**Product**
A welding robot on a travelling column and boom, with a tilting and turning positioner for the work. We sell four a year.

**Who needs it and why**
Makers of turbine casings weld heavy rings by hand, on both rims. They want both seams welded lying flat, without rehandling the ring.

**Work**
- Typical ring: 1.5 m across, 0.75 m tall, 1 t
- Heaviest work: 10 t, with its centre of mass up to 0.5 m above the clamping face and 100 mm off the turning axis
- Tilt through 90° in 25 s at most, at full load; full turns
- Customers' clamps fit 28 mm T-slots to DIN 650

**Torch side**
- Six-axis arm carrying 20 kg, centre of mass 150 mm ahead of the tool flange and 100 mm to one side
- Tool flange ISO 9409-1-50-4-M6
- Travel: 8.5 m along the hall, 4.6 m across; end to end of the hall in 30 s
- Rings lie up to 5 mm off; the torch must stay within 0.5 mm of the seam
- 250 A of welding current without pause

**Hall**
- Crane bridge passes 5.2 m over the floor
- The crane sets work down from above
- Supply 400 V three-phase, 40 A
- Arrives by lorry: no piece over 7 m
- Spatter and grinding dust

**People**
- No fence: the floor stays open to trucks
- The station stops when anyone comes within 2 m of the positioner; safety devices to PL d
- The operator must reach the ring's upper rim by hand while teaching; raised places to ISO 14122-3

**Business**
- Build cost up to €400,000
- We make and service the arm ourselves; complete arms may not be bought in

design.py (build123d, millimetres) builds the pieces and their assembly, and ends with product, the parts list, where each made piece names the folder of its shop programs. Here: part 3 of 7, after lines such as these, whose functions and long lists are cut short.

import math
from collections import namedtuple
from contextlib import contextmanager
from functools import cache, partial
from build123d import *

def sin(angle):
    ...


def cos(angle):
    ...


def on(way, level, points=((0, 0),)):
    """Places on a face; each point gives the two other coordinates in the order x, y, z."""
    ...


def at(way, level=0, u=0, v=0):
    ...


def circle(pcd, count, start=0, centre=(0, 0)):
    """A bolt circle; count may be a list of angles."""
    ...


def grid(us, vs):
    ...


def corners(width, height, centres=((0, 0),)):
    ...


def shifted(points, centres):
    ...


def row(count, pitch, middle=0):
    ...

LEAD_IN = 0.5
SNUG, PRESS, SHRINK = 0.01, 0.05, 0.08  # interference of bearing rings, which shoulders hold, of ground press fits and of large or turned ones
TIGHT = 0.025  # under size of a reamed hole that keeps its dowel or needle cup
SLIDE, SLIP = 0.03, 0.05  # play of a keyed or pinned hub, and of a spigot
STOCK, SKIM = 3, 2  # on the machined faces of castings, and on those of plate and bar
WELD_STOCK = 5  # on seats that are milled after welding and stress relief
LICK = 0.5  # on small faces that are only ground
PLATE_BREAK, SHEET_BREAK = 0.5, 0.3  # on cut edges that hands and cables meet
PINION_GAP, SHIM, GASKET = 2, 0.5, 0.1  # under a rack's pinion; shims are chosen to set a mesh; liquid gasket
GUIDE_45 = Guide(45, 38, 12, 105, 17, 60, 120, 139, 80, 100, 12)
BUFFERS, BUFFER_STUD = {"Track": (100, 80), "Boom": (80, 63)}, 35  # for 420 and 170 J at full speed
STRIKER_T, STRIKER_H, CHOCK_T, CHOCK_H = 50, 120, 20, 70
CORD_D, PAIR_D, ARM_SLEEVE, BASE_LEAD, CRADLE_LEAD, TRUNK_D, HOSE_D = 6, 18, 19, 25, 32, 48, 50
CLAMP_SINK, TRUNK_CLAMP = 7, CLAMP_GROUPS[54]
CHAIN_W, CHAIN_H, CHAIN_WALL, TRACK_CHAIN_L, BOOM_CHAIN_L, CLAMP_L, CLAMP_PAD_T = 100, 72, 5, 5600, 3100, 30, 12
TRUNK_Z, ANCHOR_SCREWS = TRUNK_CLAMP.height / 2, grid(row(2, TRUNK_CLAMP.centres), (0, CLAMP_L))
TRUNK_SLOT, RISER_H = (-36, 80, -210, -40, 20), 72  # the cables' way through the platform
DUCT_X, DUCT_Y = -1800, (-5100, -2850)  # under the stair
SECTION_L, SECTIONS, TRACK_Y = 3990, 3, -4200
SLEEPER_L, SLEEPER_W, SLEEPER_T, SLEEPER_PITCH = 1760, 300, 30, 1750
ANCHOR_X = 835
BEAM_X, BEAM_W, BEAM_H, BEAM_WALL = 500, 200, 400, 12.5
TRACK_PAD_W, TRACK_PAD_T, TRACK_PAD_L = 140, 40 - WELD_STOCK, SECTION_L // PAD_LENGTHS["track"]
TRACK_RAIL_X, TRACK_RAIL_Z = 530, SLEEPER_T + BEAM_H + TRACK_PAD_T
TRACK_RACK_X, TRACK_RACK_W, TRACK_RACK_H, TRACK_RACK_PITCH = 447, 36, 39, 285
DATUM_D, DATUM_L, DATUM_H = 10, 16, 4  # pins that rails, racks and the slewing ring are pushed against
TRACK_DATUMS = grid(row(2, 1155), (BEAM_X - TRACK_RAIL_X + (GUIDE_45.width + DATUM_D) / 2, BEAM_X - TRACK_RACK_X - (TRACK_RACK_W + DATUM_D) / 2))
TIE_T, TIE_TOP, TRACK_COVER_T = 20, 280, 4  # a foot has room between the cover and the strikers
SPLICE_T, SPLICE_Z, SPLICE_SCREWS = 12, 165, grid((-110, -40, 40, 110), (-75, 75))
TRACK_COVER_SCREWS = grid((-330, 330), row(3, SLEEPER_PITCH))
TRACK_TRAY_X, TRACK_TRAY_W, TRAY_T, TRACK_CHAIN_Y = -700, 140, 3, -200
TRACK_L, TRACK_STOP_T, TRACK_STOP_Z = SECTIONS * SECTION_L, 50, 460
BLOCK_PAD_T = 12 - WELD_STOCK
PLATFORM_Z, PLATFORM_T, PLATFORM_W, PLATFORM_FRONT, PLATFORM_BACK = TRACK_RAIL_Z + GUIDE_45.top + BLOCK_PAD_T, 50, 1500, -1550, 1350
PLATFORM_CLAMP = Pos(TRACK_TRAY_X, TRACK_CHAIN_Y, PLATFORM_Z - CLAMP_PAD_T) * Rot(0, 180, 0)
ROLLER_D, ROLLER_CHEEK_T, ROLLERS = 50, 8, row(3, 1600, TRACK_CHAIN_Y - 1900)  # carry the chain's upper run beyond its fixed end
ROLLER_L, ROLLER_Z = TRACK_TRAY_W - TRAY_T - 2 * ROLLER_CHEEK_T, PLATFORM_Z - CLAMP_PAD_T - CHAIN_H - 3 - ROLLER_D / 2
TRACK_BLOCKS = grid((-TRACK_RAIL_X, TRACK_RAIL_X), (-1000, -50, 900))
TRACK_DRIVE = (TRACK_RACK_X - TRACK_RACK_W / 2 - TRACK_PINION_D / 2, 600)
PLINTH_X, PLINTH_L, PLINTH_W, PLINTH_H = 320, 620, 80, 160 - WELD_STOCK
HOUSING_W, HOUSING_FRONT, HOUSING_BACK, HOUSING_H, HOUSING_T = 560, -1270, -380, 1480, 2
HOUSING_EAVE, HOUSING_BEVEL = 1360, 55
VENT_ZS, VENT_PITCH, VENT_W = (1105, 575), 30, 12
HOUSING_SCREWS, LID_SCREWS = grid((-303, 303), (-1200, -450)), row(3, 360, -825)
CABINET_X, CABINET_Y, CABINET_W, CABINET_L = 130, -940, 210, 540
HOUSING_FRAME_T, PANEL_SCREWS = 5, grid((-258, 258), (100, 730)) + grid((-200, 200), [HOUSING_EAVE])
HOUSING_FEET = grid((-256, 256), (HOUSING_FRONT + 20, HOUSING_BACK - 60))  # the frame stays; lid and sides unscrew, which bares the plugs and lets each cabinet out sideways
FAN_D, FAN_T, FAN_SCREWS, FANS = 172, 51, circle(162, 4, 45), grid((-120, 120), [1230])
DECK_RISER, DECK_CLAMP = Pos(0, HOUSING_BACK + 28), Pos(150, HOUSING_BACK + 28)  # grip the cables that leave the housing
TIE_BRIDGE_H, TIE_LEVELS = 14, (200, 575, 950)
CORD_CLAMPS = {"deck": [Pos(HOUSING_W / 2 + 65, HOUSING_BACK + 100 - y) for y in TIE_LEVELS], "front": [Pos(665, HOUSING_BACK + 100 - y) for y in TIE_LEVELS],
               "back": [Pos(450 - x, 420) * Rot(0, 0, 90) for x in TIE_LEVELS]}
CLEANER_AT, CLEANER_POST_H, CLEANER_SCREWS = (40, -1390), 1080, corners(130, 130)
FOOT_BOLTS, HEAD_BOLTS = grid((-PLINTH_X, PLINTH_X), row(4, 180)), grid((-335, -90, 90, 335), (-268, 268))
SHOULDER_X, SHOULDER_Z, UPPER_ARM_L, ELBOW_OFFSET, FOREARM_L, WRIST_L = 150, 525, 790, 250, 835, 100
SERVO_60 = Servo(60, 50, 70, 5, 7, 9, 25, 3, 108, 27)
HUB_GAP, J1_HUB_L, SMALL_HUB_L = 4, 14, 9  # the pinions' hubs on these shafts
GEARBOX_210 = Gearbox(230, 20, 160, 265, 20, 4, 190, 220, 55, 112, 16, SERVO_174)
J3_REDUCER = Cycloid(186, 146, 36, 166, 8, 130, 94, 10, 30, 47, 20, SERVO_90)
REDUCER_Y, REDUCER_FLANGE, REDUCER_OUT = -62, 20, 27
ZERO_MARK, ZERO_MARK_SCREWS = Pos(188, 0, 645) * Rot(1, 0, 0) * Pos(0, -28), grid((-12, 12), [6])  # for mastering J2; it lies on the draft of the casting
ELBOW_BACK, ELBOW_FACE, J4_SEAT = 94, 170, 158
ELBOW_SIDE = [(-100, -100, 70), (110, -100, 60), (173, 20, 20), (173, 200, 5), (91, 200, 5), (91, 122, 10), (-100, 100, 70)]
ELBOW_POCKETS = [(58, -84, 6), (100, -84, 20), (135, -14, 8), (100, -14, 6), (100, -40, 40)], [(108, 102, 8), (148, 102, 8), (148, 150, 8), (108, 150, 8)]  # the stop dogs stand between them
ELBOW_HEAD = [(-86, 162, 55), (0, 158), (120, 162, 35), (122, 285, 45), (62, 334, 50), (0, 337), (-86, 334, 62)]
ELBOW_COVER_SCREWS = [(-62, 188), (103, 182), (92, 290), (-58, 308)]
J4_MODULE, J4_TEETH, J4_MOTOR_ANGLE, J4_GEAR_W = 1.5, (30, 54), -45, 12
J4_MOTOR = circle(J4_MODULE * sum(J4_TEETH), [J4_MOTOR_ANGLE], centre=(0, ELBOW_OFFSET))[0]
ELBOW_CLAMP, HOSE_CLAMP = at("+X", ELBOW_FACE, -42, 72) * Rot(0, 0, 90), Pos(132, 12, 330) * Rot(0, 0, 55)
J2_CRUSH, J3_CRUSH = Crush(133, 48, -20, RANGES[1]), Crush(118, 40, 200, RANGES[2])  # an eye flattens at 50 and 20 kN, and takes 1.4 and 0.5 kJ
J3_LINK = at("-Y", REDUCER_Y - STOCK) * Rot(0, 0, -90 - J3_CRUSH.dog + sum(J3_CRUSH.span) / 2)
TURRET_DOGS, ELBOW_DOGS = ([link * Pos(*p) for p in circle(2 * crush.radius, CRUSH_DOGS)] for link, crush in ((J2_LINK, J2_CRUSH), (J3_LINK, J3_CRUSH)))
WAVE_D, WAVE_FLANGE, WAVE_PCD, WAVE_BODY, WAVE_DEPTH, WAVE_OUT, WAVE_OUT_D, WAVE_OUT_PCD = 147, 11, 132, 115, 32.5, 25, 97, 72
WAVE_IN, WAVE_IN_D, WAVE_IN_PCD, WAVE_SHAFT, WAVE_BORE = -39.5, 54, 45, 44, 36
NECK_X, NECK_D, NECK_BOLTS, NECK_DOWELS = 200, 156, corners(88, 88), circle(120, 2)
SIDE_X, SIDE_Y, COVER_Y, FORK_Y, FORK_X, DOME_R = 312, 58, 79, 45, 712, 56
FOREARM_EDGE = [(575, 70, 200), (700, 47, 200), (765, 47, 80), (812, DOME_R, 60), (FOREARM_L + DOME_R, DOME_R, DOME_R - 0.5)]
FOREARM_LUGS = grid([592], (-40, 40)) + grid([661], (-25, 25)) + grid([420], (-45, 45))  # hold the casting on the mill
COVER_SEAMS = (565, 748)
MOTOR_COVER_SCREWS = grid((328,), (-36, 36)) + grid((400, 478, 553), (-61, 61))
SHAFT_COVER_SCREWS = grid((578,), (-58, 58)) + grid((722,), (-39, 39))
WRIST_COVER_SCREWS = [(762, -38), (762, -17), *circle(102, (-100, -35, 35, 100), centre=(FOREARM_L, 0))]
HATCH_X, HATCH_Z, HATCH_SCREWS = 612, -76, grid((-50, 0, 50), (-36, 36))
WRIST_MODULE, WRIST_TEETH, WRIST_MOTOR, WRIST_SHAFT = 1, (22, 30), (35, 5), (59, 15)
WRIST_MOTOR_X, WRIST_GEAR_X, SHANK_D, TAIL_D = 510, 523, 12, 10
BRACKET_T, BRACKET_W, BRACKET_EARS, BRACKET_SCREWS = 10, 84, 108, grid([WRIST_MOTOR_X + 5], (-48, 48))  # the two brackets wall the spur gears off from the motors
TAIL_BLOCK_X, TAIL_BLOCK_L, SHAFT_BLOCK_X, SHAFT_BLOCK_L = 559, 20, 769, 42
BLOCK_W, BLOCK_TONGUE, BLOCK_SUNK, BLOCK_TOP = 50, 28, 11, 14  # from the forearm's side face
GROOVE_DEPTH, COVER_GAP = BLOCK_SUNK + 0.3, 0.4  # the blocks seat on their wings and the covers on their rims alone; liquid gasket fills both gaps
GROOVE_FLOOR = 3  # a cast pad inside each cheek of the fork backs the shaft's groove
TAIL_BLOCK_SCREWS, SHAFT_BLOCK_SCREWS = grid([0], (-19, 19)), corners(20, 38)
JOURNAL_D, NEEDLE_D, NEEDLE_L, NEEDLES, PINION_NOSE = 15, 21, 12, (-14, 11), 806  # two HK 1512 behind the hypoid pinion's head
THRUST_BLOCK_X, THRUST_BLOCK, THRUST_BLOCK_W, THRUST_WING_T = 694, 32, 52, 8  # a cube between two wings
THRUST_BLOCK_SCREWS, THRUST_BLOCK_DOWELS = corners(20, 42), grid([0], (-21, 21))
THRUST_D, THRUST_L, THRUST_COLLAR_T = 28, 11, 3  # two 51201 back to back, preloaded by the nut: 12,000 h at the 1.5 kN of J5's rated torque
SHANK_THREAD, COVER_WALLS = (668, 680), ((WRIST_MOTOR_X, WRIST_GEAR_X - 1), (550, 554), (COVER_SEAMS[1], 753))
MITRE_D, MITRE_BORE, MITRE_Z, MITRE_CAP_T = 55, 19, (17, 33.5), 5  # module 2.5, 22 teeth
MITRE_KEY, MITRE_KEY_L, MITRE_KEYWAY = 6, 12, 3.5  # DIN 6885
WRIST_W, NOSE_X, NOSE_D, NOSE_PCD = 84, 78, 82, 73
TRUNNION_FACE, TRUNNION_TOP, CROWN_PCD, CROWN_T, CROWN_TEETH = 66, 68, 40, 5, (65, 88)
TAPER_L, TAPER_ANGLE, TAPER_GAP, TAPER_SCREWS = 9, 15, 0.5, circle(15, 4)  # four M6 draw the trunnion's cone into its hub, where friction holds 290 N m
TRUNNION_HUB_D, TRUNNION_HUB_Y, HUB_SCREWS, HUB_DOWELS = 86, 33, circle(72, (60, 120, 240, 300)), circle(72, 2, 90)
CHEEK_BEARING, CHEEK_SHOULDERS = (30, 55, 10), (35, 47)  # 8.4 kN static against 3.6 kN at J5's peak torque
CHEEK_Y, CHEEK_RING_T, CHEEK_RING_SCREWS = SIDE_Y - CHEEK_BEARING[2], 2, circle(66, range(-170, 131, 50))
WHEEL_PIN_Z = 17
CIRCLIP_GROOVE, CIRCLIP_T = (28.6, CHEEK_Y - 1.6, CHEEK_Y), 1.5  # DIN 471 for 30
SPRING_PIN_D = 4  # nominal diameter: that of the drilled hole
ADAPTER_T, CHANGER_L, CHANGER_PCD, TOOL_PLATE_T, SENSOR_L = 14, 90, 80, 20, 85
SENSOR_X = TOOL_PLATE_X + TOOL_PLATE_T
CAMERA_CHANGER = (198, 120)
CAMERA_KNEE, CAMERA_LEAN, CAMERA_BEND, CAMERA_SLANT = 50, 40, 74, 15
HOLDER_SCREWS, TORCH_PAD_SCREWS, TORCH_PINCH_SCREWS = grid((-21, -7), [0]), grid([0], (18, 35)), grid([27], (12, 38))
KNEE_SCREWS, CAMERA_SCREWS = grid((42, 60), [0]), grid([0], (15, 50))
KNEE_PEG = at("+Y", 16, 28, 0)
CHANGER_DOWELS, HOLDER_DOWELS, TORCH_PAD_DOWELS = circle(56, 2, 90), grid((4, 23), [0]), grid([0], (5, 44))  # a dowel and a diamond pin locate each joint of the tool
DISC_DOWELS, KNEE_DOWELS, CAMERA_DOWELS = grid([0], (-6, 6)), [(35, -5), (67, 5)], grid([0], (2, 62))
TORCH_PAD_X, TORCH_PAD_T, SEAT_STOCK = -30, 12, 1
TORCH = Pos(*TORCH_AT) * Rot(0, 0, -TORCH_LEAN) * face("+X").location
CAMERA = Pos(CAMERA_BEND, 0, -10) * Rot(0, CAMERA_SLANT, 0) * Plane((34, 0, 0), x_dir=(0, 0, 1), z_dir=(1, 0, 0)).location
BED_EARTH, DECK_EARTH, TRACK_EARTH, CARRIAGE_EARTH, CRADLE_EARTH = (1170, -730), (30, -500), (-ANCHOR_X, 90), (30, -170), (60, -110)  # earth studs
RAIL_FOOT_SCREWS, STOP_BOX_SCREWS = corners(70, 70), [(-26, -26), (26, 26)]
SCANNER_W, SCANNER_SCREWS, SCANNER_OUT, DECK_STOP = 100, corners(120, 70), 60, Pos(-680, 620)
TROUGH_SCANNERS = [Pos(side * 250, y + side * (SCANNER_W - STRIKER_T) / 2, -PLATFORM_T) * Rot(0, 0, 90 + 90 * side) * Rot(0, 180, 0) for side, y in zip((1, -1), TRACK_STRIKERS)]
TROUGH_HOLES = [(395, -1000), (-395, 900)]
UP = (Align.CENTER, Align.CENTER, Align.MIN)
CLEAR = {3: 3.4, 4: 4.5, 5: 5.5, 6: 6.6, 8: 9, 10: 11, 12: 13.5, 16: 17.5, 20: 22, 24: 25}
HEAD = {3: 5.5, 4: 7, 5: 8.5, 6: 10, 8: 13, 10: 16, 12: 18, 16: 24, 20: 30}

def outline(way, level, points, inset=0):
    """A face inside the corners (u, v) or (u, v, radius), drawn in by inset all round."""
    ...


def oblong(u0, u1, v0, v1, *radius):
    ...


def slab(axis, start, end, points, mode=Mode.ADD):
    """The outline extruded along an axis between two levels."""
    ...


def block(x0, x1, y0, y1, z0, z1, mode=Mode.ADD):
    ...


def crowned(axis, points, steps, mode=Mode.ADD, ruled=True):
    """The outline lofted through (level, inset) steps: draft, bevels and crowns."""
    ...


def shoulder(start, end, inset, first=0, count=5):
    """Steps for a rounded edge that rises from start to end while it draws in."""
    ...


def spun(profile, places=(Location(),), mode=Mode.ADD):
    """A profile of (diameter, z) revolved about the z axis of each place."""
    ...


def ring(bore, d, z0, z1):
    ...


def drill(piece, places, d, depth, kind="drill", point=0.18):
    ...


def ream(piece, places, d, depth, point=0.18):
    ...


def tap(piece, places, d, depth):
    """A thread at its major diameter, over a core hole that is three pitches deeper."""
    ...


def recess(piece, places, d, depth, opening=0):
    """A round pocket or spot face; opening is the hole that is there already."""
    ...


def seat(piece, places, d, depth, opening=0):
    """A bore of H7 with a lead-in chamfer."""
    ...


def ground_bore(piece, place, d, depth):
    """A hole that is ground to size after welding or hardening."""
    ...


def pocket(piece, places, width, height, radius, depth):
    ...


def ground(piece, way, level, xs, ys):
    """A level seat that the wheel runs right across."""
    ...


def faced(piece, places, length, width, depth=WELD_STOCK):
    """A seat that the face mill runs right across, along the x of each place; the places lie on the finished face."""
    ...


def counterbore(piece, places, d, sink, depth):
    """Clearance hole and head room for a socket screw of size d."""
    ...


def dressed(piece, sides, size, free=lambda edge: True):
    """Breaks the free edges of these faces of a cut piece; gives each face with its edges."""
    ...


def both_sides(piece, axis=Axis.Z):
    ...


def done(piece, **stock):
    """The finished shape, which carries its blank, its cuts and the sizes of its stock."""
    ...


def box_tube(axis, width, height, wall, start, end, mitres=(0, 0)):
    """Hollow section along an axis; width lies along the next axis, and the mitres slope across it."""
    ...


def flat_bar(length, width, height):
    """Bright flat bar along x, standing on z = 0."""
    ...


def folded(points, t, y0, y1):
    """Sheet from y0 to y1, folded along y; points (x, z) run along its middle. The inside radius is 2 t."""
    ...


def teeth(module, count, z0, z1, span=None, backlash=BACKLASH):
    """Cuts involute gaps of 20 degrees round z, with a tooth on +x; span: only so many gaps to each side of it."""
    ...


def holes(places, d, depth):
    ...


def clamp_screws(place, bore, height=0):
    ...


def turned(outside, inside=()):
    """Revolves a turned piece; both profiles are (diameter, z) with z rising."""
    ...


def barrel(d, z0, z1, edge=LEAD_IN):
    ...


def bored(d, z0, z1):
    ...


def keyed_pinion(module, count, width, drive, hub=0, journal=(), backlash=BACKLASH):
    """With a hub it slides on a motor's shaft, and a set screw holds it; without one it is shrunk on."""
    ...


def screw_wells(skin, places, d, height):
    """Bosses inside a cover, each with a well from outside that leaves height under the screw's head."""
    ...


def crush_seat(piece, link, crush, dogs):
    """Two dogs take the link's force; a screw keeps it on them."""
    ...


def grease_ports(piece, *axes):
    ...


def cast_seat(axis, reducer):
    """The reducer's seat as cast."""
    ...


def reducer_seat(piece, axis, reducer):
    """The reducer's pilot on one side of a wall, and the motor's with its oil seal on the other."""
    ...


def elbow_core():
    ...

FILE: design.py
def make_elbow():
    axis = [(0, ELBOW_OFFSET)]
    with BuildPart() as elbow:
        slab("X", 80, 180, ELBOW_HEAD)
        slab("Z", 150, 345, [(ELBOW_BACK - 2, -130), (ELBOW_FACE + 2, -130), (ELBOW_FACE + 4.5, 0), (ELBOW_FACE + 2, 130), (ELBOW_BACK - 2, 130), (ELBOW_BACK - 4.5, 0)], Mode.INTERSECT)
        crowned("Y", ELBOW_SIDE, [(REDUCER_Y - STOCK, 4), (REDUCER_Y, 1.2), (0, 0), (STOCK, 2)])
        for hollow in ELBOW_POCKETS:
            crowned("Y", hollow, [(REDUCER_Y - STOCK - 1, 0), (-24, 1.2), (-20, 4)], Mode.SUBTRACT)
        cast_seat([(0, 0)], J3_REDUCER)
        add(elbow_core(), mode=Mode.SUBTRACT)
        recess(elbow, on("-Y", REDUCER_Y - STOCK), J3_REDUCER.d + 3, STOCK)
        reducer_seat(elbow, [(0, 0)], J3_REDUCER)
        crush_seat(elbow, J3_LINK, J3_CRUSH, ELBOW_DOGS)
        pocket(elbow, on("+X", ELBOW_FACE + 10, [(18, 175)]), 240, 350, 10, 10)
        recess(elbow, on("+X", ELBOW_FACE, axis), WAVE_D + 2, ELBOW_FACE - J4_SEAT, WAVE_BODY - 6)
        seat(elbow, on("+X", J4_SEAT, axis), WAVE_BODY, J4_SEAT - ELBOW_BACK - 8, 40)
        tap(elbow, on("+X", J4_SEAT, circle(WAVE_PCD, 12, 0, axis[0])), 5, 12)
        tap(elbow, clamp_screws(ELBOW_CLAMP, ARM_SLEEVE), 6, 16)
        pocket(elbow, on("-X", ELBOW_BACK - 5, [(18, 252)]), 240, 196, 10, 5)
        seat(elbow, on("-X", ELBOW_BACK, axis), 47, 9, 40)
        seat(elbow, on("-X", ELBOW_BACK, [J4_MOTOR]), SERVO_60.pilot, 28)
        tap(elbow, on("-X", ELBOW_BACK, circle(SERVO_60.pcd, 4, 0, J4_MOTOR)), 5, 11)
        tap(elbow, on("-X", ELBOW_BACK, ELBOW_COVER_SCREWS), 5, 12)
        recess(elbow, [Pos(0, 0, 8) * Pos(HOSE_CLAMP.position)], 94, 8)
        tap(elbow, clamp_screws(HOSE_CLAMP, HOSE_D), 6, 14)
        grease_ports(elbow, "J3", "J4")
    return done(elbow)


def elbow_cover_body(wall):
    rim = [(-84, 160, 52), (118, 160, 34), (120, 284, 44), (61, 333, 48), (-84, 333, 60)]
    waist = [(-82, 158, 25), (116, 158, 20), (116, 268, 20), (58, 322, 20), (-82, 322, 30)]
    back = [(-62, 158, 14), (94, 158, 14), (94, 236, 14), (50, 268, 14), (-62, 268, 14)]
    return Solid.make_loft([outline("+X", x, points, wall).outer_wire() for x, points in ((ELBOW_BACK + wall / 3, rim), (45, waist), (wall - 50, back))], True)


def make_elbow_cover():
    with BuildPart() as cover:
        add(elbow_cover_body(0))
        add(elbow_cover_body(3), mode=Mode.SUBTRACT)
        screw_wells(elbow_cover_body(1), on("-X", ELBOW_BACK, ELBOW_COVER_SCREWS), 5, 8)
        slab("Z", 150, 172, oblong(-40, 110, -46, 14, 10), Mode.SUBTRACT)
    return done(cover)


def make_j4_wheel():
    with BuildPart() as wheel:
        stock = turned(barrel(J4_MODULE * (J4_TEETH[1] + 2), 0, J4_GEAR_W), [(58, 0), (57, 4), (WAVE_BORE, 4), (WAVE_BORE, 10), (WAVE_IN_D, 10), (WAVE_IN_D, 11.5), (WAVE_IN_D + 1, J4_GEAR_W)])
        gear = teeth(J4_MODULE, J4_TEETH[1], 0, J4_GEAR_W)
        drill(wheel, on("+Z", 10, circle(WAVE_IN_PCD, 6)), CLEAR[4], 7)
    return done(wheel, **stock, gear=gear)


def make_j4_pinion():
    return keyed_pinion(J4_MODULE, J4_TEETH[0], J4_GEAR_W + 1, SERVO_60, SMALL_HUB_L)


def make_j4_cable_tube():
    with BuildPart() as tube:
        stock = turned([(33, -110), (35, -107), (35, -18), (36 + SHRINK, -17), (36 + SHRINK, -7), (44, -7), (44, -3), (43, -2)], [(31, -110), (29, -108), (29, -5), (34, -2)])
    return done(tube, **stock, first=-1)


def make_collar():
    """Joins the forearm to the J4 reducer, and shrouds the reducer's screws; z = 0 is the forearm's face."""
    back, web = ELBOW_FACE + 2 - NECK_X, J4_SEAT + WAVE_OUT - NECK_X
    with BuildPart() as collar:
        stock = turned(barrel(NECK_D + 4, back, 0, 2),
                       [(146, back), (146, web - 3), (WAVE_OUT_D + 1, web - 3), (WAVE_OUT_D, web - 2.5), (WAVE_OUT_D, web), (36, web), (36, -7.5), (37, -7), (86, -7), (86, 0)])
        drill(collar, on("+Z", -7, circle(WAVE_OUT_PCD, 12)), CLEAR[5], 11)
        tap(collar, on("+Z", 0, NECK_BOLTS), 10, 23)
        ream(collar, on("+Z", 0, NECK_DOWELS), 8, 11)
    return done(collar, **stock)


def forearm_side(start, corner):
    half = [(start, FOREARM_EDGE[0][1], corner), *FOREARM_EDGE]
    return [(x, -z, r) for x, z, r in half] + half[::-1]


def forearm_cores():
    with BuildPart() as neck:
        spun([(0, 150), (66, 152), (66, 372), (0, 374)], on("+X", 0))
    with BuildPart() as fork:
        crowned("Y", oblong(FORK_X, 930, -90, 90, 12), [(-FORK_Y, 9), (8 - FORK_Y, 1), (0, 0), (FORK_Y - 8, 1), (FORK_Y, 9)])
        for side in (-1, 1):
            pad = oblong(FORK_X, PINION_NOSE - 9, *row(2, BLOCK_TONGUE + 2 * GROOVE_FLOOR, side * WRIST_SHAFT[1]), 4)
            crowned("Y", pad, [(side * (SIDE_Y - GROOVE_DEPTH - GROOVE_FLOOR), 0), (side * (SIDE_Y - GROOVE_DEPTH), -GROOVE_FLOOR)], Mode.SUBTRACT)
    return [neck.part, fork.part]


def make_forearm():
    stock_y, (tail, thrust, head) = SIDE_Y + STOCK, ([(x, WRIST_SHAFT[1])] for x in (TAIL_BLOCK_X, THRUST_BLOCK_X, SHAFT_BLOCK_X))
    necks = [(NECK_X - 8, 78, 78, 72), (245, 78, 77, 68), (285, 80, 73, 40), (SIDE_X + 6, 80, 72, 24)]
    with BuildPart() as forearm:
        add(Solid.make_loft([outline("+X", x, [(-w, 2 - h, r), (0, -h), (w, 2 - h, r), (w, h - 2, r), (0, h), (-w, h - 2, r)]).outer_wire() for x, w, h, r in necks], True))
        slab("Z", -90, 90, [(NECK_X - 2, -90), (SIDE_X + 2, -90), (SIDE_X + 4, 0), (SIDE_X + 2, 90), (NECK_X - 2, 90), (NECK_X - 4, 0)], Mode.INTERSECT)
        crowned("Y", forearm_side(SIDE_X - 12, 5), [(-stock_y, 0), (0, -1.2), (stock_y, 0)])
        crowned("Y", oblong(HATCH_X - 62, HATCH_X + 62, HATCH_Z - 2, -45, 4), [(-46, 0), (0, -1), (46, 0)])
        bay = [(340, -52, 12), (485, -52, 8), (497, -40, 8), (542, -40, 6), (542, 40, 6), (497, 40, 8), (485, 52, 8), (340, 52, 12)]
        for window in (bay, [(584, -50, 12), (670, -35, 12), (670, 35, 12), (584, 50, 12)]):
            crowned("Y", window, [(-stock_y - 1, -1.2), (0, 0), (stock_y + 1, -1.2)], Mode.SUBTRACT)
        for x, z in FOREARM_LUGS:
            spun([(0, -5), (26, -5), (27, 0), (26, 5), (0, 5)], on("+Y", 0, [(x, z)]))
        add(forearm_cores(), mode=Mode.SUBTRACT)
        drill(forearm, on("+Y", 5, FOREARM_LUGS), 6.6, 10)
        for way, side in (("+Y", 1), ("-Y", -1)):
            flank = lambda level, points: on(way, side * level, [(x, side * z) for x, z in points])
            pocket(forearm, flank(81, [(SIDE_X + 14, 0)]), 28, 180, 10, 81 - stock_y)
            pocket(forearm, flank(80, [(NECK_X - 11, 0)]), 22, 190, 10, 80.5)
            pocket(forearm, on(way, side * 48, [(HATCH_X, HATCH_Z - 11)]), 160, 22.5, 10, 48.5)
            pocket(forearm, flank(stock_y, [(SIDE_X + 300, 0)]), 600, 180, 10, STOCK)
            pocket(forearm, flank(80, [(NECK_X + 42, z) for z in (-58, 58)]), 52, 58, 6, 47)
            pocket(forearm, flank(SIDE_Y, [(WRIST_MOTOR_X + BRACKET_T / 2, 0)]), BRACKET_T + 22, BRACKET_W, 10, SIDE_Y + 0.5)
            pocket(forearm, flank(SIDE_Y, [(660, WRIST_SHAFT[1])]), 246, 23, 4, GROOVE_DEPTH)
            pocket(forearm, flank(SIDE_Y, [(PINION_NOSE - 11, WRIST_SHAFT[1])]), 24, 18, 4, 8)
            pocket(forearm, flank(SIDE_Y, tail), TAIL_BLOCK_L + 8, BLOCK_TONGUE, 4, GROOVE_DEPTH)
            pocket(forearm, flank(SIDE_Y, head), SHAFT_BLOCK_L + 8, BLOCK_TONGUE, 4, GROOVE_DEPTH)
            pocket(forearm, flank(SIDE_Y, thrust), THRUST_BLOCK + 8, THRUST_BLOCK + 2 * GASKET, 4, SIDE_Y - WRIST_SHAFT[0] + THRUST_BLOCK / 2 + GASKET)
            seat(forearm, flank(SIDE_Y, [(FOREARM_L, 0)]), CHEEK_BEARING[1] - SNUG, CHEEK_BEARING[2])
            recess(forearm, flank(CHEEK_Y, [(FOREARM_L, 0)]), CHEEK_SHOULDERS[1], 9)
            tap(forearm, flank(SIDE_Y, shifted(CHEEK_RING_SCREWS, [(FOREARM_L, 0)])), 3, 8)
            tap(forearm, flank(SIDE_Y, shifted(TAIL_BLOCK_SCREWS, tail) + shifted(THRUST_BLOCK_SCREWS, thrust) + shifted(SHAFT_BLOCK_SCREWS, head)), 5, 9)
            ream(forearm, flank(SIDE_Y, shifted(THRUST_BLOCK_DOWELS, thrust)), 5, 8)
            tap(forearm, flank(SIDE_Y, BRACKET_SCREWS + MOTOR_COVER_SCREWS + SHAFT_COVER_SCREWS + WRIST_COVER_SCREWS), 4, 9)
        drill(forearm, on("-Z", HATCH_Z, [(HATCH_X + 10, 0)]), 25, 42)
        tap(forearm, on("-Z", HATCH_Z, [(HATCH_X + x, y) for x, y in HATCH_SCREWS]), 5, 12)
        tap(forearm, on("-Z", -70.5, grid([460], (-35, 35))), 6, 9)  # for a cable bracket
        drill(forearm, on("-X", NECK_X, NECK_BOLTS), CLEAR[10], 17)
        ream(forearm, on("-X", NECK_X, NECK_DOWELS), 8, 11)
    return done(forearm)


def side_cover_body(wall):
    steps = [(SIDE_Y - wall / 3, wall), *shoulder(66, COVER_Y - wall, 13 - wall, wall)]
    return Solid.make_loft([outline("+Y", y, forearm_side(SIDE_X + 0.5, 24), inset).outer_wire() for y, inset in steps], True)


def side_cover(start, end, screws):
    """Its cross walls close over the motor bracket and the two blocks: one grease room for the spur gears, and one for the hypoid."""
    over_block = (WRIST_SHAFT[1], BLOCK_W, BLOCK_TOP)
    with BuildPart() as room:
        add(side_cover_body(3))
        for (x0, x1), (middle, width, top) in zip(COVER_WALLS, ((0, BRACKET_EARS, 8), over_block, over_block)):
            block(x0, x1, 0, 100, -100, 100, Mode.SUBTRACT)
            block(x0, x1, SIDE_Y - 1, SIDE_Y + top + COVER_GAP, *row(2, width + 2 * COVER_GAP, middle))
        spun(ring(0, HEAD[4] + 0.6, 0, 12.5), on("+Y", SIDE_Y, BRACKET_SCREWS))
    with BuildPart() as cover:
        add(side_cover_body(0))
        add(room.part, mode=Mode.SUBTRACT)
        screw_wells(side_cover_body(1), on("+Y", SIDE_Y, screws), 4, 12)
        block(start + 0.2, end - 0.2, 0, 100, -100, 100, Mode.INTERSECT)
    return done(cover)

def make_motor_cover():
    return side_cover(SIDE_X - 5, COVER_SEAMS[0], MOTOR_COVER_SCREWS)


def make_shaft_cover():
    return side_cover(*COVER_SEAMS, SHAFT_COVER_SCREWS)


def make_wrist_cover():
    return side_cover(COVER_SEAMS[1], FOREARM_L + 2 * DOME_R, WRIST_COVER_SCREWS)


def make_zero_mark():
    with BuildPart() as mark:
        slab("Z", 0, 2, [(-21, -20, 3), (-3, -20), (0, -14), (3, -20), (21, -20, 3), (21, 20, 3), (-21, 20, 3)])
        holes(on("+Z", 2, ZERO_MARK_SCREWS), CLEAR[4], 2)
    return done(mark)


def make_hatch():
    with BuildPart() as hatch:
        slab("Z", 0, 8, oblong(-60, 60, -46, 46, 8))
        drill(hatch, on("+Z", 8, HATCH_SCREWS), CLEAR[5], 8)
    return done(hatch)


def make_motor_bracket():
    half = [(GASKET / 2, BRACKET_W / 2 - GASKET), (SIDE_Y, BRACKET_W / 2 - GASKET), (SIDE_Y, BRACKET_EARS / 2), (SIDE_Y + 8, BRACKET_EARS / 2)]
    with BuildPart() as bracket:
        slab("X", 0, BRACKET_T, half + [(y, -z) for y, z in half[::-1]])
        drill(bracket, on("+Y", SIDE_Y + 8, shifted(BRACKET_SCREWS, [(-WRIST_MOTOR_X, 0)])), CLEAR[4], 8)
        seat(bracket, on("-X", 0, [WRIST_MOTOR]), SERVO_60.pilot, 10.5)
        tap(bracket, on("-X", 0, circle(SERVO_60.pcd, 4, 45, WRIST_MOTOR)), 5, 11.6)
    return done(bracket)


def bearing_block(piece, length, screws):
    """Bright bar about the shank's axis, with a milled tongue that fits the forearm's groove."""
    foot, wing = SIDE_Y - WRIST_SHAFT[0], (BLOCK_W - BLOCK_TONGUE) / 2 + 3
    low, top = foot - BLOCK_SUNK, foot + BLOCK_TOP
    block(-length / 2, length / 2, low, top, -BLOCK_W / 2, BLOCK_W / 2)
    pocket(piece, on("-Y", low, grid([0], row(2, BLOCK_TONGUE - SLIDE + wing))), length + 14, wing, 6, BLOCK_SUNK)
    counterbore(piece, on("+Y", top, screws), 5, 5.5, BLOCK_TOP + 0.5)
    return {"axis": "X", "centre": [0, (low + top) / 2, 0], "section": {"type": "rect", "w": top - low, "h": BLOCK_W}, "from": -length / 2, "to": length / 2}


def make_shaft_block():
    with BuildPart() as housing:
        stock = bearing_block(housing, SHAFT_BLOCK_L, SHAFT_BLOCK_SCREWS)
        ream(housing, on("+X", SHAFT_BLOCK_L / 2), NEEDLE_D - TIGHT, SHAFT_BLOCK_L + 0.5)
    return done(housing, **stock)


def make_thrust_block():
    """Takes the hypoid pinion's thrust both ways. The races have room to centre themselves on the shank."""
    half, foot, wing = THRUST_BLOCK / 2, SIDE_Y - WRIST_SHAFT[0], (THRUST_BLOCK_W - THRUST_BLOCK) / 2 + 3
    with BuildPart() as housing:
        Box(THRUST_BLOCK, THRUST_BLOCK, THRUST_BLOCK_W)
        for way, level, depth in (("-Y", -half, half + foot), ("+Y", half, half - foot - THRUST_WING_T)):
            pocket(housing, on(way, level, grid([0], row(2, THRUST_BLOCK + wing))), THRUST_BLOCK + 14, wing, 6, depth)
        drill(housing, on("+Y", foot + THRUST_WING_T, THRUST_BLOCK_SCREWS), CLEAR[5], THRUST_WING_T + 0.5)
        ream(housing, on("-Y", foot, THRUST_BLOCK_DOWELS), 5, THRUST_WING_T + 0.5)
        drill(housing, on("+X", half), SHANK_D + 2, THRUST_BLOCK - THRUST_L)
        for way, level in (("+X", half), ("-X", -half)):
            seat(housing, on(way, level), THRUST_D + 0.4, THRUST_L + THRUST_COLLAR_T)
    return done(housing, **{"axis": "X", "section": {"type": "rect", "w": THRUST_BLOCK, "h": THRUST_BLOCK_W}, "from": -half, "to": half})


def make_thrust_collar():
    """Backs a thrust race, and keeps its grease in."""
    with BuildPart() as collar:
        stock = turned(barrel(THRUST_D - 0.4, 0, THRUST_COLLAR_T), [(SHANK_D + SLIP, 0), (SHANK_D + SLIP, THRUST_COLLAR_T)])
    return done(collar, **stock)


def make_tail_block():
    with BuildPart() as housing:
        stock = bearing_block(housing, TAIL_BLOCK_L, TAIL_BLOCK_SCREWS)
        ream(housing, on("+X", TAIL_BLOCK_L / 2), 14 - TIGHT, TAIL_BLOCK_L + 0.5)
    return done(housing, **stock)


def make_wrist_pinion():
    return keyed_pinion(WRIST_MODULE, WRIST_TEETH[0], 11, SERVO_60, SMALL_HUB_L)


def make_wrist_wheel():
    with BuildPart() as wheel:
        stock = turned([*barrel(WRIST_MODULE * (WRIST_TEETH[1] + 2), 0, 10, 0.3), (21, 10), (20, 10.5), (20, 23), (16, 25)], [(TAIL_D + 0.6, 0), (TAIL_D + SLIDE, 0.3), (TAIL_D + SLIDE, 25)])
        gear = teeth(WRIST_MODULE, WRIST_TEETH[1], 0, 10)
        drill(wheel, on("+X", 10, [(0, WHEEL_PIN_Z)]), SPRING_PIN_D, 21)
    return done(wheel, **stock, gear=gear, first=-1)


def wrist_core():
    with BuildPart() as core:
        spun([(0, -21), (44, -20), (52, -16), (52, NOSE_X + 60), (0, NOSE_X + 61)], on("+X", 0))
    return core.part


def make_wrist_housing():
    half = WRIST_W / 2
    with BuildPart() as housing:
        spun([(0, -half - STOCK), (96, -half - STOCK), (100, 0), (96, half + STOCK), (0, half + STOCK)], on("+Y", 0))
        spun(ring(0, NOSE_D, 0, NOSE_X + 5), on("+X", 0))
        slab("Z", -50, 50, [(NOSE_X + 1.6, -50), (NOSE_X + STOCK, 0), (NOSE_X + 1.6, 50), (NOSE_X + 9, 50), (NOSE_X + 9, -50)], Mode.SUBTRACT)
        add(wrist_core(), mode=Mode.SUBTRACT)
        recess(housing, on("+Y", half + STOCK), 110, STOCK)
        seat(housing, on("+Y", half), TRUNNION_HUB_D, half - TRUNNION_HUB_Y)
        recess(housing, on("+Y", TRUNNION_HUB_Y), MITRE_D + 5, TRUNNION_HUB_Y + 31)
        tap(housing, on("+Y", TRUNNION_HUB_Y, HUB_SCREWS), 5, 10)
        ream(housing, on("+Y", TRUNNION_HUB_Y, HUB_DOWELS), 6, 5.5)  # the pins stand on the floor, and the hub shuts them in
        recess(housing, on("-Y", -half - STOCK), 110, STOCK)
        seat(housing, on("-Y", -half), 36 - SNUG, 8)
        recess(housing, on("-Y", 8 - half), 31, 14)
        recess(housing, on("+X", NOSE_X + 6), 110, 6, 52)
        seat(housing, on("+X", NOSE_X), 65 - SNUG, 10, 52)
        recess(housing, on("+X", NOSE_X - 10), 59, NOSE_X + 13)
        tap(housing, on("+X", NOSE_X, circle(NOSE_PCD, 8, 22.5)), 3, 8)
    return done(housing)


def trunnion_taper(length):
    return [(CHEEK_BEARING[0] - 2 * length * sin(TAPER_ANGLE) / cos(TAPER_ANGLE), WRIST_W / 2 - length), (CHEEK_BEARING[0], WRIST_W / 2)]


def make_trunnion_hub():
    """Spreads the torque of J5 from the trunnion into the aluminium housing."""
    top, socket = WRIST_W / 2, trunnion_taper(TAPER_L + TAPER_GAP)
    floor = socket[0][1]
    with BuildPart() as hub:
        stock = turned([*barrel(40, floor - 9, TRUNNION_HUB_Y + LEAD_IN)[:3], *barrel(TRUNNION_HUB_D - SLIDE, TRUNNION_HUB_Y, top)])
        spun([(0, floor), *socket, (0, top)], mode=Mode.SUBTRACT)
        ream(hub, on("-Z", TRUNNION_HUB_Y, HUB_DOWELS), 6, 5)
        tap(hub, on("+Z", floor, TAPER_SCREWS), 6, 11)
        counterbore(hub, on("+Z", top, HUB_SCREWS), 5, 5.5, 9.5)
    return done(hub, **stock, socket=socket)


def make_cheek_ring():
    """Clamps the outer ring of a cheek bearing; the notch clears the hypoid pinion."""
    with BuildPart() as cheek_ring:
        spun(ring(CHEEK_SHOULDERS[1], 75, 0, CHEEK_RING_T), on("+Y", SIDE_Y))
        slab("Y", SIDE_Y, SIDE_Y + CHEEK_RING_T, oblong(-45, PINION_NOSE + 1 - FOREARM_L, WRIST_SHAFT[1] - 9, WRIST_SHAFT[1] + 15, 1), Mode.SUBTRACT)
        holes(on("+Y", SIDE_Y + CHEEK_RING_T, CHEEK_RING_SCREWS), CLEAR[3], CHEEK_RING_T)
    return done(cheek_ring)


def crown_shaft(piece, inner_end):
    """Both J5 shafts end in a circlip groove, a journal, a shoulder, and flange and spigot for a hypoid crown."""
    back, collar, (groove, z0, z1) = SIDE_Y + CHEEK_RING_T + 0.5, CHEEK_SHOULDERS[0], CIRCLIP_GROOVE
    stock = turned([*inner_end, (CHEEK_BEARING[0] + SNUG, WRIST_W / 2 + 2), (CHEEK_BEARING[0] + SNUG, SIDE_Y), (collar, SIDE_Y), (collar, back), *barrel(50, back, TRUNNION_FACE - SHIM),
                    (28 - SLIP, TRUNNION_FACE - SHIM), (28 - SLIP, TRUNNION_TOP - LEAD_IN), (27, TRUNNION_TOP)])
    spun(ring(groove, collar, z0, z1), mode=Mode.SUBTRACT)
    tap(piece, on("+Z", TRUNNION_FACE - SHIM, circle(CROWN_PCD, 8, 22.5)), 4, 7)
    return {**stock, "groove": CIRCLIP_GROOVE, "first": -1}


def make_trunnion():
    with BuildPart() as trunnion:
        stock = crown_shaft(trunnion, trunnion_taper(TAPER_L))
        drill(trunnion, on("+Z", TRUNNION_TOP, TAPER_SCREWS), CLEAR[6], TRUNNION_TOP - WRIST_W / 2 + TAPER_L + 1)
    return done(trunnion, **stock)


def make_crown_shim():
    with BuildPart() as shim:
        spun(ring(28.5, 50, 0, SHIM))
        holes(on("+Z", SHIM, circle(CROWN_PCD, 8, 22.5)), CLEAR[4], SHIM)
    return done(shim)


def mitre_seat(end):
    """The turned end of a shaft that carries a mitre gear."""
    return [(MITRE_BORE - 1, MITRE_Z[0] + 0.5), (MITRE_BORE - SLIDE, MITRE_Z[0] + 1), (MITRE_BORE - SLIDE, end)]


def mitre_keyway(piece):
    pocket(piece, on("+X", MITRE_BORE / 2, [(0, MITRE_Z[0] + MITRE_KEY_L - 7)]), MITRE_KEY, 20, 2.5, MITRE_KEYWAY)


def make_mitre_cap():
    """A screw through the shaft draws it against the gear, and so clamps gear, shim and bearing."""
    with BuildPart() as cap:
        Cylinder(MITRE_BORE / 2 + 2, MITRE_CAP_T, align=UP)
        tap(cap, on("+Z", MITRE_CAP_T), 6, MITRE_CAP_T + 2)
    return done(cap)


def make_spindle_spacer():
    ends = MITRE_Z[1] + SHIM, NOSE_X - 10
    with BuildPart() as spacer:
        stock = turned(barrel(46, *ends), bored(MITRE_BORE + 0.2, *ends))
    return done(spacer, **stock)


def make_cross_shaft():
    seat_y = WRIST_W / 2 - 7.9
    with BuildPart() as shaft:
        stock = crown_shaft(shaft, [*mitre_seat(seat_y), (20 + SNUG, seat_y + 0.5), (20 + SNUG, WRIST_W / 2), (24, WRIST_W / 2), (24, WRIST_W / 2 + 1), (CHEEK_BEARING[0] - 1, WRIST_W / 2 + 1)])
        drill(shaft, on("+Z", TRUNNION_TOP), CLEAR[6], TRUNNION_TOP - MITRE_Z[0])
        mitre_keyway(shaft)
    return done(shaft, **stock)


def make_tool_flange():
    """ISO 9409-1-50-4-M6."""
    with BuildPart() as flange:
        stock = turned([*mitre_seat(NOSE_X - 9.8), (39, NOSE_X - 9.8), (40 + SNUG, NOSE_X - 9), (40 + SNUG, NOSE_X),
                        (42, NOSE_X), (42, NOSE_X + 11), *barrel(63, NOSE_X + 11, WRIST_L)])
        drill(flange, on("-Z", MITRE_Z[0] + 0.5), CLEAR[6], 64)
        tap(flange, on("+Z", WRIST_L, circle(50, 4, 45)), 6, 13)
        ream(flange, on("+Z", WRIST_L, [(25, 0)]), 6, 7)
        seat(flange, on("+Z", WRIST_L), 31.5, 6)
        recess(flange, on("+Z", WRIST_L - 6), HEAD[6] + 1, 14)
        mitre_keyway(flange)
    return done(flange, **stock, first=-1)


def make_bearing_retainer():
    with BuildPart() as retainer:
        stock = turned(barrel(NOSE_D, 0, 10), bored(55, 0, 10))
        counterbore(retainer, on("+Z", 10, circle(NOSE_PCD, 8, 22.5)), 3, 4, 10.5)
    return done(retainer, **stock)


# ---------------------------------------------------------------- the tool

def make_tool_adapter():
    with BuildPart() as adapter:
        stock = turned([(30.5, -5), (31.5 - SLIP, -4.5), (31.5 - SLIP, 0), *barrel(100, 0, ADAPTER_T, 1)])
        ream(adapter, on("-Z", 0, [(25, 0)]), 6, 8)
        counterbore(adapter, on("+Z", ADAPTER_T, circle(50, 4, 45)), 6, 7, ADAPTER_T + 0.5)
        tap(adapter, on("+Z", ADAPTER_T, circle(CHANGER_PCD, 4)), 6, ADAPTER_T + 2)
        ream(adapter, on("+Z", ADAPTER_T, CHANGER_DOWELS), 6, 6)
    return done(adapter, **stock, first=-1)


def make_tool_plate():
    with BuildPart() as plate:
        with BuildSketch():
            Circle(54)
            SlotCenterPoint(Vector(CAMERA_CHANGER) / 2, CAMERA_CHANGER, 50)
            with Locations(CAMERA_CHANGER):
                Circle(60)
        extrude(amount=TOOL_PLATE_T)
        drill(plate, on("+Z", TOOL_PLATE_T, circle(CHANGER_PCD, 4, 45)), CLEAR[6], TOOL_PLATE_T)
        tap(plate, on("+Z", TOOL_PLATE_T, circle(CHANGER_PCD, 4, 0, CAMERA_CHANGER)), 6, 13)
        ream(plate, on("+Z", TOOL_PLATE_T, CHANGER_DOWELS), 6, TOOL_PLATE_T + 1)
        ream(plate, on("+Z", TOOL_PLATE_T, shifted(CHANGER_DOWELS, [CAMERA_CHANGER])), 6, 6)
    return done(plate)


def milled_edges(piece, *seats):
    """Seats on the edge of a cut plate, each (place, width, height): the cut leaves stock on them, which the mill takes off."""
    for place, width, height in seats:
        add(Solid.extrude(outline("+Z", 0, oblong(-width / 2, width / 2, -height / 2, height / 2)), (0, 0, SEAT_STOCK)).moved(place))
    for place, width, height in seats:
        pocket(piece, [place * Pos(0, 0, SEAT_STOCK)], width + 8, height + 8, 6, SEAT_STOCK)


def make_torch_holder():
    foot, back = SENSOR_X + SENSOR_L, TORCH_PAD_X - TORCH_PAD_T
    pad = [tuple((TORCH * Pos(x, 0, z)).position)[:2] for x, z in ((TORCH_PAD_X, 48), (TORCH_PAD_X, -22), (back, 48), (back, 4))]
    with BuildPart() as holder:
        slab("Z", -10, 10, [(foot, -29), (foot + 14, -29), (foot + 14, 4, 4), (*pad[3], 4), pad[2], pad[0], pad[1], (foot, 29)])
        milled_edges(holder, (at("-X", foot), 58, 20), (TORCH * at("+X", TORCH_PAD_X, 0, 13), 20, 70))
        drill(holder, on("-X", foot, HOLDER_SCREWS), CLEAR[6], 14)
        drill(holder, [TORCH * place for place in on("+X", TORCH_PAD_X, TORCH_PAD_SCREWS)], CLEAR[6], TORCH_PAD_T)
        ream(holder, on("-X", foot, HOLDER_DOWELS) + [TORCH * place for place in on("+X", TORCH_PAD_X, TORCH_PAD_DOWELS)], 4, 5, 0.3)
    return done(holder)


def make_torch_clamp():
    with BuildPart() as clamp:
        stock = turned(barrel(68, 0, 50, 2), bored(42, 0, 50))
        pocket(clamp, on("-X", -34, [(0, 25)]), 50, 70, 6, 4)
        tap(clamp, on("-X", TORCH_PAD_X, TORCH_PAD_SCREWS), 6, 11)
        ream(clamp, on("-X", TORCH_PAD_X, TORCH_PAD_DOWELS), 4, 5)
        pocket(clamp, on("+X", 34, [(0, 25)]), 4.5, 62, 2, 14)
        recess(clamp, on("+Y", 27, TORCH_PINCH_SCREWS), 13, 17)
        drill(clamp, on("+Y", 10, TORCH_PINCH_SCREWS), CLEAR[5], 9)
        tap(clamp, on("+Y", -2.25, TORCH_PINCH_SCREWS), 5, 10)
    return done(clamp, **stock)


def make_camera_disc():
    with BuildPart() as disc:
        stock = turned(barrel(120, 0, 12, 1))
        counterbore(disc, on("+Z", 12, circle(CHANGER_PCD, 4, 45)), 6, 6, 12.5)
        counterbore(disc, on("-Z", 0, circle(18, 2)), 6, 6.5, 12.5)
        ream(disc, on("-Z", 0, CHANGER_DOWELS), 6, 6)
        ream(disc, on("+Z", 12, DISC_DOWELS), 4, 5)
    return done(disc, **stock)


def make_camera_knee():
    lean = Pos(CAMERA_KNEE, 0) * Rot(0, 0, -CAMERA_LEAN)
    tip, notch = [tuple((lean * Pos(72, side)).position)[:2] for side in (-16, 16)], 16 * math.tan(math.radians(CAMERA_LEAN / 2))
    with BuildPart() as knee:
        slab("Z", -10, 10, [(0, -16), (CAMERA_KNEE - notch, -16, 10), *tip, (CAMERA_KNEE + notch, 16, 10), (0, 16)])
        milled_edges(knee, (at("-X"), 32, 20))
        ream(knee, on("-X", 0, DISC_DOWELS) + [lean * place for place in on("-Z", -10, KNEE_DOWELS)], 4, 5)
        tap(knee, on("-X", 0, circle(18, 2)), 6, 14)
        drill(knee, [lean * place for place in on("+Z", 10, KNEE_SCREWS)], CLEAR[6], 20)
        tap(knee, [lean * KNEE_PEG], 5, 8)
    return done(knee)


def make_camera_bar():
    end = [CAMERA * Pos(x, 0, 82) for x in (0, -15)]
    with BuildPart() as bar:
        slab("Y", -10, 10, [(30, -10), (CAMERA_BEND, -10), *[(p.position.X, p.position.Z) for p in end], (CAMERA_BEND - 2, -25), (30, -25)])
        milled_edges(bar, (at("+Z", -10, (30 + CAMERA_BEND) / 2), CAMERA_BEND - 30, 20), (CAMERA * at("+X", 0, 0, 38), 20, 88))
        ream(bar, on("+Z", -10, KNEE_DOWELS) + [CAMERA * place for place in on("+X", 0, CAMERA_DOWELS)], 4, 5, 0.3)
        tap(bar, on("+Z", -10, KNEE_SCREWS), 6, 17)
        drill(bar, [CAMERA * place for place in on("-X", -15, CAMERA_SCREWS)], CLEAR[6], 15)
    return done(bar)


# ---------------------------------------------------------------- track and platform

def make_sleeper():
    with BuildPart() as sleeper:
        slab("Z", 0, SLEEPER_T, oblong(-SLEEPER_L / 2, SLEEPER_L / 2, -SLEEPER_W / 2, SLEEPER_W / 2, 20))
        drill(sleeper, on("+Z", SLEEPER_T, grid((-ANCHOR_X, ANCHOR_X), [0])), CLEAR[20], SLEEPER_T)
        tap(sleeper, on("+Z", SLEEPER_T, [TRACK_EARTH]), 8, 20)
    return done(sleeper)


def hollow_section(width, height, wall, start, end, mitres=(0, 0)):
    with BuildPart() as tube:
        stock = box_tube("X", width, height, wall, start, end, mitres)
    return done(tube, **stock)


def flat_plate(axis, t, points):
    with BuildPart() as plate:
        slab(axis, -t / 2, t / 2, points)
    return done(plate)


def make_track_beam():
    spots = [(y - math.copysign(SECTION_L / 2, y), z + SPLICE_Z - SLEEPER_T - BEAM_H / 2) for y, z in SPLICE_SCREWS]
    with BuildPart() as beam:
        stock = box_tube("X", BEAM_W, BEAM_H, BEAM_WALL, -SECTION_L / 2, SECTION_L / 2)
        tap(beam, on("+Y", BEAM_W / 2, spots), 12, BEAM_WALL + 4)
    return done(beam, **stock)


def make_track_splice():
    with BuildPart() as splice:
        slab("X", -SPLICE_T, 0, oblong(-140, 140, -100, 100, 10))
        holes(on("+X", 0, SPLICE_SCREWS), CLEAR[12], SPLICE_T)
    return done(splice)


def gearbox_seat(piece, place, gearbox):
    """The face for a gearbox's flange; gives the place of the flange."""
    if gearbox.bolts > 4:
        recess(piece, [place], gearbox.frame + 10, SKIM, gearbox.pilot - 2 * STOCK)
    else:
        pocket(piece, [place], gearbox.frame + 6, gearbox.frame + 6, 10, SKIM)
    return place * Pos(0, 0, -SKIM)


def gearbox_bolts(flange, gearbox):
    return [flange * Pos(*p) for p in circle(gearbox.pcd, gearbox.bolts, 45)]


def rail_pad(pad, length, width, t, datums):
    stock = flat_bar(length, width, t + WELD_STOCK)
    faced(pad, on("+Z", t), length, width + 10)
    ream(pad, on("+Z", t, datums), DATUM_D - TIGHT, t)
    return stock


def make_track_pad():
    with BuildPart() as pad:
        stock = rail_pad(pad, TRACK_PAD_L, TRACK_PAD_W, TRACK_PAD_T, TRACK_DATUMS)
        tap(pad, on("+Z", TRACK_PAD_T, grid(row(TRACK_PAD_L // GUIDE_45.pitch, GUIDE_45.pitch), [BEAM_X - TRACK_RAIL_X])), GUIDE_45.screw, 23)
        tap(pad, on("+Z", TRACK_PAD_T, grid(row(TRACK_PAD_L // TRACK_RACK_PITCH, TRACK_RACK_PITCH), [BEAM_X - TRACK_RACK_X])), 10, 21)
    return done(pad, **stock)


def make_track_tie():
    half = BEAM_X - BEAM_W / 2
    with BuildPart() as tie:
        slab("Y", -TIE_T / 2, TIE_T / 2, oblong(-half, half, SLEEPER_T, TIE_TOP))
        slab("Y", -TIE_T / 2, TIE_T / 2, oblong(-280, 280, 100, 210, 50), Mode.SUBTRACT)
        tap(tie, on("+Z", TIE_TOP, [p for p in TRACK_COVER_SCREWS if p[1] == 0]), 8, 16)
    return done(tie)


def make_track_cover():
    with BuildPart() as cover:
        slab("Z", 0, TRACK_COVER_T, oblong(-385, 385, 3 - SECTION_L / 2, SECTION_L / 2 - 3, 8))
        holes(on("+Z", TRACK_COVER_T, TRACK_COVER_SCREWS), CLEAR[8], TRACK_COVER_T)
    return done(cover)


def tray(width, height, length, anchor):
    with BuildPart() as channel:
        stock = folded([(-width / 2, height), (-width / 2, TRAY_T / 2), (width / 2, TRAY_T / 2), (width / 2, height)], TRAY_T, -length / 2, length / 2)
        holes(on("+Z", TRAY_T, shifted(ANCHOR_SCREWS, [(0, anchor)])), CLEAR[6], TRAY_T)
        edges = dressed(channel, channel.faces().group_by(Axis.Z)[-1], SHEET_BREAK, Axis.Y)
    return done(channel, **stock, **edges)


def make_track_tray():
    return tray(TRACK_TRAY_W, 70, SECTION_L - 4, TRACK_CHAIN_Y)


def make_roller_cheek():
    """Stands against the tray's wall, and rises past the roller to guide the chain."""
    foot = SLEEPER_T + 3 * TRAY_T - ROLLER_Z
    with BuildPart() as cheek:
        slab("X", 0, ROLLER_CHEEK_T, [(-80, foot), (80, foot), (30, 65, 20), (-30, 65, 20)])
        holes(on("+X", ROLLER_CHEEK_T), CLEAR[10], ROLLER_CHEEK_T)
    return done(cheek)


def make_floor_duct():
    length = DUCT_Y[1] - DUCT_Y[0]
    return tray(120, 50, length, 40 - length / 2)


def make_clamp_pad():
    with BuildPart() as pad:
        slab("Z", -CLAMP_PAD_T, 0, oblong(-45, 45, -18, 46, 3))
        tap(pad, on("+Z", 0, ANCHOR_SCREWS), 6, CLAMP_PAD_T + 2)
    return done(pad)


def make_clamp_riser():
    with BuildPart() as riser:
        slab("Y", -12.5, 12.5, oblong(-TRUNK_CLAMP.length / 2, TRUNK_CLAMP.length / 2, 0, RISER_H))
        tap(riser, clamp_screws(Location(), TRUNK_D, RISER_H), 6, 16)
    return done(riser)


def make_tie_bridge():
    half = [(11, 8, 2), (11, 0), (25, 0), (20, TIE_BRIDGE_H, 4)]
    return flat_plate("Y", 8, half + [(-x, *rest) for x, *rest in half[::-1]])


def make_track_stop():
    """Closes the ends of both beams, and carries a buffer between the rails."""
    half = [(BEAM_X + BEAM_W / 2, SLEEPER_T), (BEAM_X + BEAM_W / 2, SLEEPER_T + BEAM_H, 20), (160, SLEEPER_T + BEAM_H, 20), (60, TRACK_STOP_Z + 55, 20)]
    with BuildPart() as stop:
        slab("Y", 0, TRACK_STOP_T, half + [(-x, *rest) for x, *rest in half[::-1]])
        tap(stop, on("-Y", 0, [(0, TRACK_STOP_Z)]), 12, BUFFER_STUD + 4)
    return done(stop)


def make_striker():
    return flat_plate("Y", STRIKER_T, [(-40, 0), (-35, -STRIKER_H, 8), (35, -STRIKER_H, 8), (40, 0)])


def make_chock():
    return flat_plate("X", CHOCK_T, [(-55, 0), (55, 0), (55, CHOCK_H, 10), (-55, CHOCK_H, 10)])


def make_scanner_plate():
    """Lies on two chocks and reaches out over a corner; it roofs the scanner that hangs from it."""
    with BuildPart() as plate:
        slab("Z", -12, 0, oblong(-75, 75, -290, 55, 15))
        tap(plate, on("+Z", 0, SCANNER_SCREWS), 8, 15)
    return done(plate)


def cabinet_screws(width, length, at):
    return corners(width - 60, length + 32, [at])


def make_platform():
    top = PLATFORM_T
    with BuildPart() as platform:
        slab("Z", 0, top, oblong(-PLATFORM_W / 2, PLATFORM_W / 2, PLATFORM_FRONT, PLATFORM_BACK, 60))
        holes(on("+Z", top, [TRACK_DRIVE]), GEARBOX_210.pilot - 2 * STOCK, top)
        holes(on("+Z", top, TROUGH_HOLES), 65, top)
        add(Solid.extrude(outline("+Z", 0, oblong(*TRUNK_SLOT)), (0, 0, -CLAMP_PAD_T - top)).moved(Pos(0, 0, -PLATFORM_Z) * PLATFORM_CLAMP), mode=Mode.SUBTRACT)
        edges = dressed(platform, both_sides(platform), PLATE_BREAK, lambda edge: edge.distance_to(Vector(TRACK_DRIVE)) > GEARBOX_210.pilot)
        ground(platform, "+Z", top, (TRACK_DRIVE[0] - 150, PLATFORM_W / 2), row(2, GEARBOX_210.frame + 4, TRACK_DRIVE[1]))
        flange = at("+Z", top - LICK, *TRACK_DRIVE)
        ground_bore(platform, flange, GEARBOX_210.pilot, top)
        tap(platform, gearbox_bolts(flange, GEARBOX_210), GEARBOX_210.screw, 29)
        drill(platform, on("+Z", top, corners(GUIDE_45.across, GUIDE_45.along, TRACK_BLOCKS)), CLEAR[12], top)
        tap(platform, clamp_screws(DECK_CLAMP, PAIR_D, top) + [screw for way in CORD_CLAMPS.values() for place in way for screw in clamp_screws(place, CORD_D, top)], 6, 16)
        tap(platform, [DECK_STOP * place for place in on("+Z", top, STOP_BOX_SCREWS)], 4, 10)
        tap(platform, [Pos(0, 0, top) * scanner * place for scanner in TROUGH_SCANNERS for place in on("+Z", 0, SCANNER_SCREWS)], 8, 20)
        cabinets = [p for side in (-1, 1) for p in cabinet_screws(CABINET_W, CABINET_L, (side * CABINET_X, CABINET_Y))]
        tap(platform, on("+Z", top, HOUSING_SCREWS + HOUSING_FEET + cabinets + shifted(CLEANER_SCREWS, [CLEANER_AT]) + [DECK_EARTH]), 8, 20)
    return done(platform, **edges)


def make_block_pad():
    width, length = GUIDE_45.span + 10, GUIDE_45.length + 11
    with BuildPart() as pad:
        slab("Z", -BLOCK_PAD_T - WELD_STOCK, 0, oblong(*row(2, width), *row(2, length), 8))
        faced(pad, on("-Z", -BLOCK_PAD_T), width, length + 10)
        drill(pad, on("-Z", -BLOCK_PAD_T, corners(GUIDE_45.across, GUIDE_45.along)), CLEAR[12], BLOCK_PAD_T)
    return done(pad)


def make_plinth():
    with BuildPart() as plinth:
        stock = flat_bar(PLINTH_L, PLINTH_W, PLINTH_H + WELD_STOCK)
        faced(plinth, on("+Z", PLINTH_H), PLINTH_L, PLINTH_W + 10)
        tap(plinth, on("+Z", PLINTH_H, [(y, 0) for x, y in FOOT_BOLTS if x > 0]), 20, 36)
        ream(plinth, on("+Z", PLINTH_H), 20 - TIGHT, 29.2, 0.3)
    return done(plinth, **stock)


def housing_wall():
    """The middle line of a side wall, from its foot up to the lid."""
    x, t = HOUSING_T / 2 - HOUSING_W / 2, HOUSING_T
    return [(x - 42, t / 2), (x, t / 2), (x, HOUSING_EAVE), (x + HOUSING_BEVEL, HOUSING_EAVE + HOUSING_BEVEL), (x + HOUSING_BEVEL, HOUSING_H - 8)]


def make_housing_side():
    middle, half = (HOUSING_FRONT + HOUSING_BACK) / 2, (HOUSING_BACK - HOUSING_FRONT) / 2
    with BuildPart() as side:
        stock = folded(housing_wall(), HOUSING_T, -half, half)
        with BuildSketch(Plane.YZ.offset(-HOUSING_W / 2)):
            for centre, k in grid(VENT_ZS, range(-6, 7)):
                with Locations((0, centre + k * VENT_PITCH)):
                    SlotOverall(450 - 40 * abs(k), VENT_W)
        extrude(amount=HOUSING_T, mode=Mode.SUBTRACT)
        holes(on("+Z", HOUSING_T, [(x, y - middle) for x, y in HOUSING_SCREWS if x < 0]), CLEAR[8], HOUSING_T)
        holes(on("-X", HOUSING_BEVEL - HOUSING_W / 2, [(y - middle, HOUSING_H - 30) for y in LID_SCREWS]), 3.7, HOUSING_T)
        outside = side.faces().filter_by(GeomType.PLANE).filter_by(lambda panel: panel.area > 20 * half and panel.normal_at().dot(Vector(-1, 0, 1)) > 0.5)
        edges = dressed(side, outside, SHEET_BREAK, lambda edge: abs(edge.center().Y) > half - 1 or any(abs(edge.center().Z - z) < 7 * VENT_PITCH for z in VENT_ZS))
    return done(side, **stock, **edges)


def housing_end(t):
    half = HOUSING_W / 2
    side = [(half, 0), (half, HOUSING_EAVE), (half - HOUSING_BEVEL, HOUSING_EAVE + HOUSING_BEVEL), (half - HOUSING_BEVEL, HOUSING_H)]
    slab("Y", 0, t, side + [(-x, z) for x, z in side[::-1]])


def make_housing_frame():
    with BuildPart() as frame:
        housing_end(HOUSING_FRAME_T)
        slab("Y", 0, HOUSING_FRAME_T, oblong(-240, 240, 40, HOUSING_EAVE - 20, 20), Mode.SUBTRACT)
        tap(frame, on("-Y", 0, PANEL_SCREWS), 6, HOUSING_FRAME_T + 2)
    return done(frame)


def make_housing_stay():
    """An arch behind each side, which a cabinet passes through."""
    front, back, top = HOUSING_FRONT + 25, HOUSING_BACK - 80, HOUSING_EAVE - 10
    return flat_plate("X", HOUSING_FRAME_T, [(HOUSING_FRONT, 0), (front, 0), (front, top - 80, 30), (back, top - 80, 30), (back, 0), (HOUSING_BACK, 0), (HOUSING_BACK, top), (HOUSING_FRONT, top)])


def make_housing_foot():
    with BuildPart() as foot:
        slab("Z", 0, HOUSING_FRAME_T, oblong(-17, 17, -20, 20))
        holes(on("+Z", HOUSING_FRAME_T), CLEAR[8], HOUSING_FRAME_T)
    return done(foot)

def make_housing_front():
    with BuildPart() as panel:
        housing_end(HOUSING_T)
        holes(on("-Y", 0, PANEL_SCREWS), CLEAR[6], HOUSING_T)
        edges = dressed(panel, both_sides(panel, Axis.Y), SHEET_BREAK, GeomType.LINE)
    return done(panel, **edges)


def make_housing_back():
    with BuildPart() as wall:
        housing_end(HOUSING_T)
        slab("Y", 0, HOUSING_T, oblong(-250, 250, -30, 170, 20), Mode.SUBTRACT)
        rim = wall.edges()
        with BuildSketch(Plane.XZ):
            for (x, z), rise in grid(FANS, row(13, 11)):
                with Locations((x, z + rise)):
                    SlotOverall(2 * round(math.sqrt(73 ** 2 - rise ** 2)), 8)
        extrude(amount=-HOUSING_T, mode=Mode.SUBTRACT)
        holes(on("-Y", 0, shifted(FAN_SCREWS, FANS)), CLEAR[4], HOUSING_T)
        edges = dressed(wall, both_sides(wall, Axis.Y), SHEET_BREAK, lambda edge: edge in rim)
    return done(wall, **edges)
